**Background**

People who keep books, files and magazines on a desk or an open shelf never have a row of constant length. Loose bookends slide away, and the row collapses when a few books are taken out. We want an expandable bookend: one free-standing rack with two ends and dividers between them, whose length the user sets to suit the row. It will sell through office suppliers at 60,000 a year.

**Goals**

- It shuts to 125 mm or less and opens to at least 440 mm.
- It keeps the row in three bays, and one movement sets them all.
- At 440 mm, one bay is at least 160 mm wide, for files and magazines.
- Files stand up to 300 mm tall. Ends and dividers support them above half their height.
- Setting the empty rack takes no tool and no more than 20 N, wherever the user pushes on the ends. It then stays as set.
- The user can close it onto the row with the books in place.

**Constraints**

- At most 220 mm high, 175 mm deep and 1.2 kg.
- Up to 3 kg of books stand at each end. Each end also takes 10 N of outward lean, 120 mm above the shelf, without sliding, tipping or bending for good.
- It stands in dry rooms on smooth painted or laminated shelves, and must not scratch them.
- Factory cost is to be 8 US dollars or less.
- The maker is a sheet-metal shop for office goods. Its press tools cannot thin an edge, so a thinned edge is a separate operation. Its assembly line has no time to fit or adjust each rack.

## Design

**What the row does to the ends**

The hard load is the lean: 10 N at 120 mm is 1,200 N·mm trying to tip an end outward. The rack is too light to resist that itself, so the books must do it. Each end becomes an L, with a foot reaching inward under the row. The remaining books stand on the shelf, and the mechanism carries none of their weight.

**One movement for three bays**

A telescoping rail could join the ends. With sections no longer than 125 mm and 20 mm overlaps, it needs four to reach 440 mm, and each divider must still be set by hand. Lazy tongs, a row of crossed links, move every joint column together, so the plates hang on those.

Three crosses give four columns, one for each plate. At 440 mm their pitch is about 138 mm, and with the rivets set in from the plates as here, no bay exceeds 159 mm. Four crosses give five columns. Leaving the middle one without a plate makes the centre bay two pitches less 19 mm wide: 187 mm at 440 mm overall, with 124 mm on either side.

The links measure 145 mm between end holes. A 105 mm link would reach 440 mm only at a slope of about 10°, where the rack is hard to push shut. A 120 mm link would slope at 31° there, and a push at the plates' front edges could cock the pivots and bind. At 145 mm the slope is 45°.

**Keeping the plates upright**

Each plate has a rear flange with a fixed rivet 196 mm above the shelf and a vertical slot below it. The lower joint always stays under the upper one, so a follower in the slot holds the plate vertical while the cross changes height. The follower travels 43 mm.

The flanges' edges meet at a pitch of 21 mm. The shut length is four pitches plus 13.5 mm from rivet to outer face at each end: 4 × 21 + 27 = 111 mm. On opening, the followers reach the tops of the dividers' slots at 446 mm, where the links still slope at 44°. Longer slots would let them lie flatter, and the rack would be harder to push shut.

The end plates are 215 mm high and the dividers reach 203 mm, both above the middle of a 300 mm file. The uprights have a wavy front edge.

**Feet that pass each other**

Feet that met end to end in a 125 mm rack could be only 62 mm long. Three kilograms centred on one, tipping about a pad edge 2 mm from the outer face, gives 30 × 29 = 870 N·mm, less than the lean. The feet are therefore 102 mm long, which gives 30 × 49 = 1,470 N·mm at the left and 1,440 at the right.

Below 204 mm overall they must overlap. The left foot is 145 mm wide and stands on a 2.4 mm rubber strip along each side. The right foot is 131 mm wide, stands on 0.3 mm pads and slides between the strips with 2 mm of room at each side. Its top is at 1.21 mm, so 1.07 mm remains after 0.06 mm of coat on each face.

Three kilograms spread over the left foot sag it by about 0.65 mm, as a beam on a 135 mm span. With all of it on the outer half, a beam half as wide sags twice as far, 2 × 0.65 = 1.3 mm. The right foot's tip is therefore bevelled at 10° to a 0.3 mm edge, which enters with 1.68 mm of room and lifts the left foot. Strips of 1.6 mm would leave only 0.88 mm, and the tips could butt. The left tip has the same bevel, which lowers the step for books. Both are ground in a separate operation.

**Sheet thickness**

Cost points to plain cold-rolled steel, DC01, powder coated. At this volume, dies fed from coil pay against laser cutting. All four plates use 0.91 mm sheet, with bends of 1 mm inside radius.

At the narrower right foot, the full lean gives 1,200 / (131 × 0.91² / 6) = 66 MPa, under half the steel's 140 MPa minimum yield. Sheet of 0.7 mm would make the left foot sag 2.2 times as far, up to 2.9 mm, and the feet would butt. The plates have about 1,240 cm² of sheet, which weighs 0.88 kg. At 1.2 mm they would weigh 1.16 kg, and the links and rivets would take the rack past 1.2 kg.

**Links and pivots in thin layers**

The eight links are 1.21 mm DC01, 13.5 mm wide, blanked, embossed with a 0.5 mm rib and powder coated. Their three holes are punched at one station, since unequal spacing would bind the tongs.

Screws with locknuts would need adjusting, so the 14 pivots are cold-headed steel rivets, brass plated. A 5.2 mm shoulder sets the running room, and a hollow 3.7 mm tail rolls over to clamp the foremost piece. Links turn in 5.5 mm holes and are clamped at 4 mm holes; the coat leaves 0.18 mm of play in both. The rivets' axes lie at least 8.6 mm from the upright sheet, which leaves room for the rolling tool.

Bought nylon washers keep painted faces apart. Spacers hold the front links 2.5 mm behind the flanges. The crossing rivets' tails, 1.1 mm proud of the links, can then pass behind the flanges as the rack shuts. A moulded acetal bush runs in each slot, held by a bought steel washer. It has 0.77 mm of end play after the coat, so a plate can twist by about 4° before it jams the bush. Half that play would allow only 2°. The linkage adds 8.8 mm to the plates' 145 mm depth.

**Drag first, a lock to follow**

A clamp or ratchet adds parts and a second action. With 3 kg on each foot, the pads already hold the ends: 33 N of books and plate at an assumed friction of 0.6 gives 20 N. The empty rack needs help. A wave washer under each crossing rivet's head, squeezed from 1.2 to 0.8 mm, presses on the joint with an estimated 22 N, and the friction is meant to hold it.

**Building it on its rivets**

The rivets stand head down in a nest. Wave washers, nylon washers and rear spacers go on, then the rear links, the next washers and spacers, and the front links. Spacers and bushes follow, then dividers, end plates and slide washers. All tails are rolled over, and the pads are stuck on last. Nothing is adjusted.

**Against the brief**

- Shut length: met, 111 mm. Open length: met, 446 mm.
- Three bays in one movement: met. Wide bay: met, 187 mm at 440 mm. Below about 190 mm overall, the middle bay is the narrowest.
- Support above 150 mm: met, at 203 and 215 mm.
- Setting force: missed. An estimated 5 N is enough at mid-plate while the links slope at 33° or more, and they never lie flatter than 44°. Pushed at the front edges when wide open, the pivots can still cock and bind. The steep links and the bushes' end play work against that; trial pushes at the front edges must show whether they are enough. If not, the slots need wider guides than the 11 mm bushes.
- Staying set when empty: to be tested.
- Closing onto books: missed in one case. With 3 kg spread evenly the feet should pass clear, with 0.65 mm of sag in 1.07 mm. With all of it on the outer half of the left foot they should rub but pass, as 1.3 mm of sag leaves the tips 0.38 mm of room; a sag test is to confirm it. The thick strips raise the step for books. A foot's tip can push a book that stands on the shelf instead of sliding under it. Will the buyer accept lifting such a book onto the foot?
- Height and depth: met, 215 and 154 mm. Mass: met, 1.07 kg, but the stronger links and the lock may add no more than 0.13 kg, which is still to be weighed.
- Lean: met by calculation for tipping and bending with 3 kg spread along the foot; grip on the shelf is to be tested. Missed with an empty or lightly loaded foot, which slides or tips. That includes the right foot at short lengths, where it lies under the left one and the books stand on that. The links alone would yield from an estimated 8 N. A lever lock in one slot and stronger links must tie the ends together; both have to be sized, and bring cost and a second action. With the rack shut, the lean pulls the lock along its slot with 10 × 4 × 143.5 / 21 = 273 N, too much for a thumbscrew. Pushed at one end, an empty rack would still slide at about 0.6 × 10.5 = 6 N and, when shut, tip at about 10.5 × 53 / 120 = 5 N: is that enough for the buyer? The model below still lacks the lock and the stronger links, and both hold up its release, as do the trial pushes.
- No scratching: not shown, and doubtful. The rack stands on rubber, but the right foot is only 0.3 mm above the shelf. As a beam on the 105 mm between pad centres, it sags by about 0.25 mm under 3 kg, and twice that with all of it on the outer half, so it can touch the shelf. It needs further pads at mid-width, and then a scratch test.
- Cost: not costed, so the 8 dollars aren't shown; parts, tools and assembly must be added up, lock included, before release. Plain coil steel, one plate thickness, rivets, bought washers and, so far, the missing lock serve it; the ground bevels work against it.

Two more weak spots remain. A book placed hard against the left foot's tip must be tilted onto the foot, whose top is 3.3 mm above the shelf. A knock of roughly 9 N on an end plate's top front corner may start to bend its flange. The brief allows pushes of up to 20 N there, so this stays open until the flange is stiffened.

design.py (build123d, millimetres) builds the pieces and their assembly, and ends with product, the parts list, where each made piece names the folder of its shop programs. Its other words: bodies: what moves as one, the first standing still; joins: how the copies of a body hold; joints: a tree, each at 0 in the pose drawn; flexible: thin and springy; stops: copies that meet at the end of a range; loops: pins that close a linkage; order: each copy with the way it comes from, and how far; show: about six seconds of the product at work; along: threaded on before the wire is fixed; carries: the load of its use; yearly: how many are made in a year; spec: the ratings, loads, sizes and flows of such a product.

FILE: design.py
"""Expandable bookend: two end plates and two dividers on a lazy-tongs linkage of four crosses."""
import math

from build123d import *


# Plates: 20 gauge steel. Heights are from the shelf, y = 0 is the back of the flanges.
SHEET = 0.91
BEND_R = 1.0
BEND = BEND_R + SHEET
PIVOT_Z = 196
SLOT_W = 6.7
TAIL_HOLE = 4  # with room for the coat

END_TOP, END_DEPTH = 215, 145
END_CROWN_R, END_WAIST_R, END_WAIST_Z, END_TOE_R = 45, 100, 80, 2
END_INSET, END_FLANGE_W = 13.5, 25  # from the outer face to the rivets, and to the flange's edge
END_FLANGE_BOTTOM, END_FLANGE_TOP_R, END_FLANGE_LOW_R = 21, 14, 9
STEP_W, STEP_BOTTOM, STEP_R = 11.5, 11.5, 2.5
END_SLOT = (40, 104)
RELIEF, RELIEF_R = 1, 0.5  # below the flange the sheet stops short of the bend
FOOT_L, FOOT_R = 102, 10
FOOT_MID = -END_DEPTH / 2
RAMP_ANGLE, RAMP_EDGE = 10, 0.3  # each foot's top slopes down to a thin edge at its tip
HANG_HOLE, HANG_INSET = 5, 8.5  # takes the hook of the coating line

DIV_TOP, DIV_BOTTOM, DIV_DEPTH = 203, 29, 96
DIV_CROWN_R, DIV_WAIST_R, DIV_WAIST_Z, DIV_TOE_R = 45, 100, 73, 5
DIV_INSET, DIV_FLANGE_W = 9.5, 19
DIV_FLANGE_R = 4.5
DIV_SLOT = (47.5, 99)  # its top stops the rack just past 440 mm

# The feet telescope. The left one stands on a rubber strip along each side, and the narrower right one slides in between.
# Coated, it passes 1.07 mm under the left foot; its ramp enters with 1.7 mm of room and lifts the 1.3 mm that 3 kg of books can sag.
LEFT_LIFT, RIGHT_LIFT = 2.4, 0.3  # pad thicknesses
STRIP_L, STRIP_W, STRIP_PLAY = 90, 5, 2
PAD_D, PAD_INSET = 20, 13
LEFT_FOOT_W = END_DEPTH
RIGHT_FOOT_W = LEFT_FOOT_W - 2 * (STRIP_W + STRIP_PLAY)  # the right upright's toe ends at this foot's edge

# Links: 18 gauge steel
LINK_L, LINK_W = 145, 13.5
LINK_T = 1.21
LINK_HOLE = 5.5  # turns on a rivet's shoulder, with room for the coat
REAR_HOLES = (LINK_HOLE, LINK_HOLE, LINK_HOLE)  # a link takes the smaller hole where a rivet is set on it
FRONT_HOLES = (LINK_HOLE, TAIL_HOLE, LINK_HOLE)
MIDDLE_HOLES = (LINK_HOLE, TAIL_HOLE, TAIL_HOLE)
HOLE_XS = (-LINK_L / 2, 0, LINK_L / 2)
RIB_L, RIB_W, BOSS_D = 105, 5.2, 11.5
RIB_H, RIB_SLOPE, RIB_R = 0.5, 40, 0.3
CROSSES = 4
POSE = 53.5  # slope of the links

# Washers, spacers and the bush that runs in each slot
WASHER_BORE, WASHER_D, SPACER_D = 5.3, 9, 10  # M5 size
SPACER_T, SHIM_T = 2.3, 1
WAVE_T, WAVE_FREE, WAVE_GAP = 0.2, 1.2, 0.7  # it draws the play shut and then stands 0.8 high: 22 N at 1250 MPa
SLIDE_WASHER_BORE, SLIDE_WASHER_D, SLIDE_WASHER_T = 3.8, 9.5, 0.8  # No. 6 size
BUSH_D, BUSH_BORE, NECK_D, NECK_L = 11, 4.8, 6.4, 1.7  # the neck's length leaves end play for a twisted plate

# Layers behind the flanges: ribs and cross rivets pass under the flanges as the rack shuts
PLAY = 0.1  # at each running face; the coat takes 0.06 of it
FRONT_Y = SPACER_T + 2 * PLAY
SEAT_Y = FRONT_Y + LINK_T  # the back of a front link
REAR_Y = SEAT_Y + SHIM_T + 2 * PLAY
BACK_Y = REAR_Y + LINK_T
HEAD_Y = BACK_Y + PLAY
WAVE_Y = BACK_Y - RIB_H + SHIM_T
CROSS_HEAD_Y = WAVE_Y + WAVE_GAP
NECK_Y = PLAY - NECK_L

# Semi-tubular shoulder rivets, head at the back. The rolled tail clamps the foremost piece on the shoulder; the rest turn.
HEAD_D, HEAD_H, HEAD_R = 9.5, 1.5, 0.4
SHOULDER_D, SHOULDER_R, JOURNAL_D, TAIL_D = 5.2, 0.2, 4.7, 3.7
HOLLOW_D, HOLLOW_CONE = 2.8, 0.6
CLINCH_D, CLINCH_H = 5.8, 0.6  # as wide as the tail rolls without splitting
LINK_RIVET = (HEAD_Y - SEAT_Y, LINK_T)  # length of the shoulder, and of what the tail grips
CROSS_RIVET = (CROSS_HEAD_Y - SEAT_Y + RIB_H, LINK_T)
TOP_RIVET = (HEAD_Y, SHEET)
SLIDE_RIVET = (HEAD_Y - FRONT_Y, SLIDE_WASHER_T, FRONT_Y - NECK_Y + PLAY)  # and of the journal for the bush

# The rack shuts to 111 mm (the flanges' edges meet) and opens to 446 mm (the dividers' bushes top their slots).
# There the links still slope at 44 degrees, steep enough to be pushed shut at mid-plate.
PITCH = LINK_L * math.cos(math.radians(POSE))
RISE = LINK_L * math.sin(math.radians(POSE))
SHUT_PITCH = END_FLANGE_W - END_INSET + DIV_FLANGE_W - DIV_INSET
SHUT = math.degrees(math.acos(SHUT_PITCH / LINK_L))
OPEN = math.degrees(math.asin((PIVOT_Z - DIV_SLOT[1] + NECK_D / 2) / LINK_L))
SHUT_TURN, OPEN_TURN = 2 * (POSE - SHUT), 2 * (POSE - OPEN)  # of one link on the other


def corner(sketch, x, y):
    return sketch.vertices().sort_by_distance((x, y, 0))[0]


def wave(top, depth, crown_r, waist_r, waist_z):
    """Centres of a front edge's two tangent arcs, and the point where they meet."""
    crown = Vector(crown_r - depth, top - crown_r)
    waist = Vector(crown.X - math.sqrt((crown_r + waist_r) ** 2 - (crown.Y - waist_z) ** 2), waist_z)
    return crown, waist, crown + (waist - crown).normalized() * crown_r


def end_upright(lift, foot_w):
    """The flat part of an end plate's upright, in y and z."""
    crown, waist, turn = wave(END_TOP, END_DEPTH, END_CROWN_R, END_WAIST_R, END_WAIST_Z)
    front, back, relief = FOOT_MID - foot_w / 2, FOOT_MID + foot_w / 2, (-BEND - RELIEF, STEP_BOTTOM)
    toe = (front, waist.Y - math.sqrt(END_WAIST_R**2 - (front - waist.X) ** 2))
    with BuildSketch() as upright:
        with BuildLine():
            Polyline(toe, (front, lift + BEND), (back, lift + BEND), relief, (-BEND, STEP_BOTTOM), (-BEND, END_TOP), (crown.X, END_TOP))
            RadiusArc((crown.X, END_TOP), turn, -END_CROWN_R)
            RadiusArc(turn, toe, END_WAIST_R)
        make_face()
        fillet(corner(upright, *toe), END_TOE_R)
        fillet(corner(upright, *relief), RELIEF_R)
    return upright.sketch


def end_flange():
    """The flat part of an end plate's flange, in x (from the outer face) and z."""
    with BuildSketch() as flange:
        Polygon((BEND, STEP_BOTTOM), (STEP_W, STEP_BOTTOM), (STEP_W, END_FLANGE_BOTTOM), (END_FLANGE_W, END_FLANGE_BOTTOM),
                (END_FLANGE_W, END_TOP), (BEND, END_TOP), align=None)
        fillet(corner(flange, END_FLANGE_W, END_TOP), END_FLANGE_TOP_R)
        fillet(corner(flange, END_FLANGE_W, END_FLANGE_BOTTOM), END_FLANGE_LOW_R)
        fillet([corner(flange, STEP_W, z) for z in (STEP_BOTTOM, END_FLANGE_BOTTOM)], STEP_R)
    return flange.sketch


def end_foot(foot_w):
    """The flat part of a foot, in x (from the outer face) and y."""
    with BuildSketch() as foot:
        with Locations((BEND, FOOT_MID)):
            Rectangle(FOOT_L - BEND, foot_w, align=(Align.MIN, Align.CENTER))
        fillet(foot.vertices().group_by(Axis.X)[-1], FOOT_R)
    return foot.sketch


def divider_upright():
    """The flat part of a divider, in y and z."""
    crown, waist, turn = wave(DIV_TOP, DIV_DEPTH, DIV_CROWN_R, DIV_WAIST_R, DIV_WAIST_Z)
    toe = (waist.X + math.sqrt(DIV_WAIST_R**2 - (waist.Y - DIV_BOTTOM) ** 2), DIV_BOTTOM)
    with BuildSketch() as upright:
        with BuildLine():
            Polyline(toe, (-BEND, DIV_BOTTOM), (-BEND, DIV_TOP), (crown.X, DIV_TOP))
            RadiusArc((crown.X, DIV_TOP), turn, -DIV_CROWN_R)
            RadiusArc(turn, toe, DIV_WAIST_R)
        make_face()
        fillet(corner(upright, *toe), DIV_TOE_R)
    return upright.sketch


def divider_flange():
    """The flat part of a divider's flange, in x (from the outer face) and z."""
    with BuildSketch() as flange:
        with Locations((BEND, DIV_BOTTOM)):
            Rectangle(DIV_FLANGE_W - BEND, DIV_TOP - DIV_BOTTOM, align=Align.MIN)
        fillet(flange.vertices().group_by(Axis.X)[-1], DIV_FLANGE_R)
    return flange.sketch


def bend_section():
    """A square bend about the origin, in the quarter of -x and +y."""
    with BuildSketch() as section:
        Circle(BEND)
        Circle(BEND_R, mode=Mode.SUBTRACT)
        Rectangle(BEND, BEND, align=(Align.MAX, Align.MIN), mode=Mode.INTERSECT)
    return section.sketch


def flanged_plate(upright, flange, inset, slot):
    """An upright with its rear flange toward +x, the pivot hole and the slot under it."""
    span = flange.bounding_box()
    with BuildPart() as plate:
        with BuildSketch(Plane.YZ):
            add(upright)
        extrude(amount=SHEET, dir=(1, 0, 0))
        with BuildSketch(Plane.XY.offset(span.min.Y)):
            with Locations((BEND, -BEND)):
                add(bend_section())
        extrude(amount=span.size.Y)
        with BuildSketch(Plane.XZ):
            add(flange)
            with Locations((inset, PIVOT_Z)):
                Circle(TAIL_HOLE / 2, mode=Mode.SUBTRACT)
            with Locations((inset, sum(slot) / 2)):
                SlotOverall(slot[1] - slot[0], SLOT_W, rotation=90, mode=Mode.SUBTRACT)
        extrude(amount=SHEET, dir=(0, -1, 0))
    return plate.part


def end_plate(lift, foot_w):
    ramp_l = (SHEET - RAMP_EDGE) / math.tan(math.radians(RAMP_ANGLE))
    with BuildPart() as plate:
        add(flanged_plate(end_upright(lift, foot_w), end_flange(), END_INSET, END_SLOT))
        with BuildSketch(Plane.XZ.offset(-FOOT_MID)):
            with Locations((BEND, lift + BEND)):
                add(bend_section(), rotation=90)
        extrude(amount=foot_w / 2, both=True)
        with BuildSketch(Plane.XY.offset(lift)):
            add(end_foot(foot_w))
            with Locations((FOOT_L - HANG_INSET, FOOT_MID)):
                Circle(HANG_HOLE / 2, mode=Mode.SUBTRACT)
        extrude(amount=SHEET)
        with BuildSketch(Plane.XZ.offset(-FOOT_MID)):
            with Locations((FOOT_L, lift)):
                Polygon((0, RAMP_EDGE), (0, SHEET), (-ramp_l, SHEET), align=None)
        extrude(amount=foot_w / 2, both=True, mode=Mode.SUBTRACT)
    return plate.part


def make_left_end_plate():
    return end_plate(LEFT_LIFT, LEFT_FOOT_W)


def make_right_end_plate():
    return mirror(end_plate(RIGHT_LIFT, RIGHT_FOOT_W), Plane.YZ)


def make_right_divider():
    return flanged_plate(divider_upright(), divider_flange(), DIV_INSET, DIV_SLOT)


def make_left_divider():
    return mirror(make_right_divider(), Plane.YZ)


def rib_form(front):
    """All that lies behind the link's front face, or behind its back: a slab that carries the rib and its boss."""
    level = LINK_T if front else 0
    inset = 0 if front else 2 * LINK_T * math.tan(math.radians(RIB_SLOPE / 2))
    root_r, crest_r = (RIB_R, RIB_R + LINK_T) if front else (RIB_R + LINK_T, RIB_R)
    with BuildPart() as form:
        with Locations((0, 0, level)):
            Box(LINK_L + 2 * LINK_W, 2 * LINK_W, LINK_W, align=(Align.CENTER, Align.CENTER, Align.MAX))
        with BuildSketch(Plane.XY.offset(level)):
            SlotOverall(RIB_L - inset, RIB_W - inset)
        extrude(amount=RIB_H, taper=90 - RIB_SLOPE)
        with BuildSketch(Plane.XY.offset(level)):
            Circle((BOSS_D - inset) / 2)
        extrude(amount=RIB_H, taper=90 - RIB_SLOPE)
        fillet(form.faces().filter_by(Plane.XY).sort_by(Axis.Z)[1].inner_wires()[0].edges(), root_r)
        fillet(form.edges().group_by(Axis.Z)[-1], crest_r)
    return form.part


def link(holes):
    with BuildPart() as strip:
        with BuildSketch():
            SlotCenterToCenter(LINK_L, LINK_W)
        extrude(amount=LINK_W)
        add(rib_form(front=True), mode=Mode.INTERSECT)
        add(rib_form(front=False), mode=Mode.SUBTRACT)
        for x, hole in zip(HOLE_XS, holes):
            with Locations((x, 0)):
                Hole(hole / 2)
    return strip.part


def make_link():
    return link(REAR_HOLES)


def make_front_link():
    return link(FRONT_HOLES)


def make_middle_link():
    return link(MIDDLE_HOLES)


def rivet(shoulder, grip, journal=0):
    """A rivet as set, from under its head toward +z."""
    face = shoulder + journal + grip
    with BuildPart() as body:
        Cylinder(HEAD_D / 2, HEAD_H, align=(Align.CENTER, Align.CENTER, Align.MAX))
        fillet(body.edges().filter_by(GeomType.CIRCLE), HEAD_R)
        Cylinder(SHOULDER_D / 2, shoulder, align=(Align.CENTER, Align.CENTER, Align.MIN))
        fillet(body.edges().filter_by(GeomType.CIRCLE).filter_by_position(Axis.Z, 0, 0).sort_by(SortBy.RADIUS)[0], SHOULDER_R)
        Cylinder(JOURNAL_D / 2, shoulder + journal, align=(Align.CENTER, Align.CENTER, Align.MIN))
        Cylinder(TAIL_D / 2, face, align=(Align.CENTER, Align.CENTER, Align.MIN))
        with Locations((0, 0, face)):
            Cone(0, HOLLOW_D / 2, HOLLOW_CONE, align=(Align.CENTER, Align.CENTER, Align.MAX), mode=Mode.SUBTRACT)
        with BuildSketch(Plane.XZ):
            with BuildLine():
                roll = SagittaArc((HOLLOW_D / 2, face), (CLINCH_D / 2, face), CLINCH_H)
                Line(roll @ 1, roll @ 0)
            make_face()
        revolve(axis=Axis.Z)
    return body.part


def make_link_rivet():
    return rivet(*LINK_RIVET)


def make_cross_rivet():
    return rivet(*CROSS_RIVET)


def make_top_rivet():
    return rivet(*TOP_RIVET)


def make_slide_rivet():
    return rivet(*SLIDE_RIVET)


def make_slide_bush():
    with BuildPart() as bush:
        Cylinder(BUSH_D / 2, SPACER_T, align=(Align.CENTER, Align.CENTER, Align.MAX))
        Cylinder(NECK_D / 2, NECK_L, align=(Align.CENTER, Align.CENTER, Align.MIN))
        Hole(BUSH_BORE / 2)
    return bush.part


def washer(thickness, outside=WASHER_D, bore=WASHER_BORE):
    with BuildPart() as ring:
        with BuildSketch():
            Circle(outside / 2)
            Circle(bore / 2, mode=Mode.SUBTRACT)
        extrude(amount=thickness)
    return ring.part


def make_slide_washer():
    return washer(SLIDE_WASHER_T, SLIDE_WASHER_D, SLIDE_WASHER_BORE)


def make_spacer():
    return washer(SPACER_T, SPACER_D)


def make_nylon_washer():
    return washer(SHIM_T)


def make_wave_washer():
    """At its free height. It squeezes a rear link between two nylon washers; the four give 0.8 N of drag at the end plates.

    That keeps the empty rack from creeping shut. The lean of a row is held by the weight of its books on the pads.
    """
    rise = WAVE_FREE - WAVE_T
    radius = (WASHER_D**2 / 4 + rise**2) / (2 * rise)
    with BuildPart() as spring:
        with Locations((0, 0, -WAVE_FREE)):
            add(washer(2 * WAVE_FREE))
        with BuildSketch(Plane.XZ):
            with Locations((0, radius - rise)):
                Circle(radius + WAVE_T)
                Circle(radius, mode=Mode.SUBTRACT)
        extrude(amount=WASHER_D, both=True, mode=Mode.INTERSECT)
    return spring.part


def make_thick_pad():
    with BuildPart() as strip:
        with BuildSketch():
            SlotOverall(STRIP_L, STRIP_W)
        extrude(amount=-LEFT_LIFT)
    return strip.part


def make_thin_pad():
    with BuildPart() as disc:
        Cylinder(PAD_D / 2, RIGHT_LIFT, align=(Align.CENTER, Align.CENTER, Align.MAX))
    return disc.part


# Joints of the linkage as (x, z): five columns from the left, and the four crossings between them
TOPS = [((k - CROSSES / 2) * PITCH, PIVOT_Z) for k in range(CROSSES + 1)]
LOWS = [(x, z - RISE) for x, z in TOPS]
MIDS = [(x + PITCH / 2, z - RISE / 2) for x, z in TOPS[:-1]]
PLATES = (0, 1, 3, 4)
END_X = TOPS[-1][0] + END_INSET
DIV_X = PITCH - DIV_INSET
STRIPS = [(FOOT_L - FOOT_R - STRIP_L / 2 - END_X, FOOT_MID + side * (LEFT_FOOT_W - STRIP_W) / 2) for side in (1, -1)]
PADS = [(END_X - x, FOOT_MID + side * (RIGHT_FOOT_W / 2 - PAD_INSET)) for x in (PAD_INSET, FOOT_L - PAD_INSET) for side in (1, -1)]


def at(joint, y, slope=0):
    """A place on a joint's axis, with z toward the front."""
    return Pos(joint[0], y, joint[1]) * Rot(X=90) * Rot(Z=slope)


if __name__ == "__main__":
    rear_link, front_link, middle_link, bush = make_link(), make_front_link(), make_middle_link(), make_slide_bush()
    link_rivet, cross_rivet, top_rivet, slide_rivet = make_link_rivet(), make_cross_rivet(), make_top_rivet(), make_slide_rivet()
    spacer, shim, wave_washer = make_spacer(), make_nylon_washer(), make_wave_washer()
    slide_washer, thick_pad, thin_pad = make_slide_washer(), make_thick_pad(), make_thin_pad()
    assembly = Compound(children=[
        Pos(-END_X, 0, 0) * make_left_end_plate(),  # Left end plate-1
        Pos(END_X, 0, 0) * make_right_end_plate(),  # Right end plate-1
        Pos(-DIV_X, 0, 0) * make_left_divider(),  # Left divider-1
        Pos(DIV_X, 0, 0) * make_right_divider(),  # Right divider-1
        # The rear links fall to the right; those in front of them rise to the right.
        *[at(m, BACK_Y, -POSE) * rear_link for m in MIDS],  # Link
        *[at(MIDS[k], SEAT_Y, POSE) * front_link for k in (0, 3)],  # Front link
        *[at(MIDS[k], SEAT_Y, POSE + turn) * middle_link for k, turn in ((1, 0), (2, 180))],  # Middle link
        *[at(m, CROSS_HEAD_Y) * cross_rivet for m in MIDS],  # Cross rivet
        *[at(j, HEAD_Y) * link_rivet for j in (TOPS[2], LOWS[2])],  # Link rivet
        *[at(TOPS[k], HEAD_Y) * top_rivet for k in PLATES],  # Top rivet
        *[at(LOWS[k], HEAD_Y) * slide_rivet for k in PLATES],  # Slide rivet
        *[at(LOWS[k], PLAY) * bush for k in PLATES],  # Slide bush
        *[at(LOWS[k], NECK_Y - PLAY) * slide_washer for k in PLATES],  # Slide washer
        *[at(TOPS[k], FRONT_Y - PLAY) * spacer for k in PLATES],  # Spacer
        # At the end plates a further spacer stands in for the second link.
        *[at(j, REAR_Y - PLAY) * spacer for j in (TOPS[0], LOWS[4])],  # Spacer
        *[at(j, BACK_Y) * spacer for j in (LOWS[0], TOPS[4])],  # Spacer
        *[at(j, REAR_Y - PLAY) * shim for j in TOPS[1:4] + LOWS[1:4]],  # Nylon washer
        *[at(m, y) * shim for y in (REAR_Y - RIB_H - PLAY, WAVE_Y) for m in MIDS],  # Nylon washer
        *[at(m, CROSS_HEAD_Y - WAVE_FREE) * wave_washer for m in MIDS],  # Wave washer
        *[Pos(x, y, LEFT_LIFT) * thick_pad for x, y in STRIPS],  # Thick pad
        *[Pos(x, y, RIGHT_LIFT) * thin_pad for x, y in PADS],  # Thin pad
    ])


def copies(name, *numbers):
    return [f"{name}-{n}" for n in numbers]


def slider(n):
    return [f"Slide {name}-{n}" for name in ("rivet", "bush", "washer")]


def pin(joint):
    return {"at": [joint[0], FRONT_Y, joint[1]], "axis": [0, 1, 0]}


def hinge(name, on, moves, joint, **more):
    return {"name": name, "type": "hinge", "on": on, "moves": moves, **pin(joint), **more}


def put(names):
    return {"put": names, "from": [0, -1, 0], "travel": 15}


PLATE = {"material": "steel DC01", "finish": "black paint"}  # powder coat
RIVET = {"material": "cold-heading steel C10C", "finish": "brass", "set": True}  # brass plated
NYLON = {"material": "PA6", "finish": "black plastic"}
FRONT_LINKS = ["Front link-1", "Middle link-1", "Middle link-2", "Front link-2"]

product = {
    "name": "Expandable scissor bookend",
    "yearly": 60000,
    "pieces": {
        "Left end plate": {"folder": "left_end_plate", **PLATE},
        "Right end plate": {"folder": "right_end_plate", **PLATE},
        "Left divider": {"folder": "left_divider", **PLATE},
        "Right divider": {"folder": "right_divider", **PLATE},
        "Link": {"folder": "link", **PLATE},
        "Front link": {"folder": "front_link", **PLATE},
        "Middle link": {"folder": "middle_link", **PLATE},
        "Link rivet": {"folder": "link_rivet", **RIVET},
        "Cross rivet": {"folder": "cross_rivet", **RIVET},
        "Top rivet": {"folder": "top_rivet", **RIVET},
        "Slide rivet": {"folder": "slide_rivet", **RIVET},
        "Slide bush": {"folder": "slide_bush", "material": "acetal (POM)", "finish": "black plastic"},
        "Slide washer": {"bought": "No. 6 washer 3.8 x 9.5 x 0.8", "material": "mild steel S235", "finish": "zinc steel"},
        "Spacer": {"bought": "nylon spacer 5.3 x 10 x 2.3", **NYLON},
        "Nylon washer": {"bought": "nylon washer 5.3 x 9 x 1", **NYLON},
        "Wave washer": {"bought": "curved spring washer 5.3 x 9 x 0.2, 1.2 high", "material": "spring steel", "finish": "blackened steel", "flexible": True},
        "Thick pad": {"bought": "self-adhesive rubber strip 90 x 5 x 2.4", "material": "rubber", "finish": "black rubber"},
        "Thin pad": {"bought": "self-adhesive rubber pad 20 x 0.3", "material": "rubber", "finish": "black rubber"},
    },

    # Washers, spacers, bushes and slide rivets turn freely; each is counted with a neighbour
    "bodies": {
        "left end": ["Left end plate-1", "Top rivet-1", *copies("Spacer", 1, 5), *copies("Thick pad", 1, 2)],
        "left divider": ["Left divider-1", "Top rivet-2", "Spacer-2", "Nylon washer-1"],
        "right divider": ["Right divider-1", "Top rivet-3", "Spacer-3", "Nylon washer-3"],
        "right end": ["Right end plate-1", "Top rivet-4", *copies("Spacer", 4, 8), *copies("Thin pad", 1, 2, 3, 4)],
        "rear 1": ["Link-1", *copies("Nylon washer", 7, 11)],
        "rear 2": ["Link-2", *copies("Nylon washer", 8, 12)],
        "rear 3": ["Link-3", *copies("Nylon washer", 9, 13)],
        "rear 4": ["Link-4", *copies("Nylon washer", 10, 14), *slider(4), "Spacer-6"],
        "front 1": ["Front link-1", "Cross rivet-1", "Wave washer-1", *slider(1), "Spacer-7"],
        "front 2": ["Middle link-1", "Cross rivet-2", "Wave washer-2", "Link rivet-1", *slider(2), *copies("Nylon washer", 2, 4)],
        "front 3": ["Middle link-2", "Cross rivet-3", "Wave washer-3", "Link rivet-2", "Nylon washer-5"],
        "front 4": ["Front link-2", "Cross rivet-4", "Wave washer-4", *slider(3), "Nylon washer-6"],
    },

    "joins": [
        *[[f"Cross rivet-{n}", name, "stake"] for n, name in enumerate(FRONT_LINKS, 1)],
        *[[f"Link rivet-{n}", f"Middle link-{n}", "stake"] for n in (1, 2)],
        *[[f"Top rivet-{n}", f"{plate}-1", "stake"] for n, plate in enumerate(("Left end plate", "Left divider", "Right divider", "Right end plate"), 1)],
        *[[f"Slide rivet-{n}", f"Slide washer-{n}", "stake"] for n in (1, 2, 3, 4)],
        # The pads stick by their own adhesive.
        *[[name, "Left end plate-1", "glue"] for name in copies("Thick pad", 1, 2)],
        *[[name, "Right end plate-1", "glue"] for name in copies("Thin pad", 1, 2, 3, 4)],
    ],
    "joints": [
        hinge("left end pivot", "left end", "rear 1", TOPS[0]),
        hinge("cross 1", "rear 1", "front 1", MIDS[0], holds_by=["Wave washer-1", "Nylon washer-11"]),
        hinge("top 2", "front 1", "rear 2", TOPS[1]),
        hinge("cross 2", "rear 2", "front 2", MIDS[1], holds_by=["Wave washer-2", "Nylon washer-12"]),
        hinge("top 3", "front 2", "rear 3", TOPS[2]),
        hinge("cross 3", "rear 3", "front 3", MIDS[2], holds_by=["Wave washer-3", "Nylon washer-13"]),
        hinge("top 4", "front 3", "rear 4", TOPS[3]),
        hinge("spread", "rear 4", "front 4", MIDS[3], range=[SHUT_TURN, OPEN_TURN], holds_by=["Wave washer-4", "Nylon washer-14"]),
        hinge("left divider pivot", "front 1", "left divider", TOPS[1]),
        hinge("right divider pivot", "front 3", "right divider", TOPS[3]),
        hinge("right end pivot", "front 4", "right end", TOPS[4]),
    ],
    "loops": [
        *[{"between": [f"rear {k}", f"front {k + 1}"], **pin(LOWS[k])} for k in (1, 2, 3)],
        *[{"between": pair, "type": "slot", "along": [0, 0, 1], **pin(LOWS[k])} for k, pair in zip(PLATES, (
            ["left end", "front 1"], ["left divider", "front 2"], ["right divider", "front 4"], ["right end", "rear 4"]))],
    ],
    # The left divider meets its end plate, and its bush, at the same settings; only the right pairs are named
    "stops": [
        {"joint": "spread", "at": SHUT_TURN, "between": ["Right divider-1", "Right end plate-1"]},
        {"joint": "spread", "at": OPEN_TURN, "between": ["Slide bush-3", "Right divider-1"]},
    ],
    # The rivets stand head down in a nest, all else is stacked on them, and then their tails are rolled over.
    "order": [
        put(copies("Cross rivet", 1, 2, 3, 4) + copies("Link rivet", 1, 2) + copies("Top rivet", 1, 2, 3, 4) + copies("Slide rivet", 1, 2, 3, 4)),
        put(copies("Wave washer", 1, 2, 3, 4) + copies("Spacer", 7, 8)),
        put(copies("Nylon washer", 11, 12, 13, 14)),
        put(copies("Link", 1, 2, 3, 4)),
        put(copies("Nylon washer", *range(1, 11)) + copies("Spacer", 5, 6)),
        put(FRONT_LINKS),
        put(copies("Spacer", 1, 2, 3, 4) + copies("Slide bush", 1, 2, 3, 4)),
        put(["Left divider-1", "Right divider-1"]),
        put(["Left end plate-1", "Right end plate-1"]),
        put(copies("Slide washer", 1, 2, 3, 4)),
        {"put": copies("Thick pad", 1, 2) + copies("Thin pad", 1, 2, 3, 4), "from": [0, 0, -1], "travel": 10},
    ],
    "show": [
        {"move": {"spread": SHUT_TURN}, "seconds": 1.5},
        {"move": {"spread": OPEN_TURN}, "seconds": 3},
        {"move": {"spread": 0}, "seconds": 1.5},
    ],
    "carries": [  # 3 kg of books on each foot; the rest of the row stands on the shelf
        {"on": ["Left end plate-1"], "newtons": 30},
        {"on": ["Right end plate-1"], "newtons": 30},
    ],
    "spec": {
        "size": [None, 150, 215],  # nominal; 154 deep over the rivets' heads
        "grams": 1070,  # nominal
        "loads": [  # the lean of the row
            {"on": "Left end plate-1", "newtons": 10, "way": [-1, 0, 0], "at": [SHEET - END_X, FOOT_MID, 120]},
            {"on": "Right end plate-1", "newtons": 10, "way": [1, 0, 0], "at": [END_X - SHEET, FOOT_MID, 120]},
        ],
    },
}
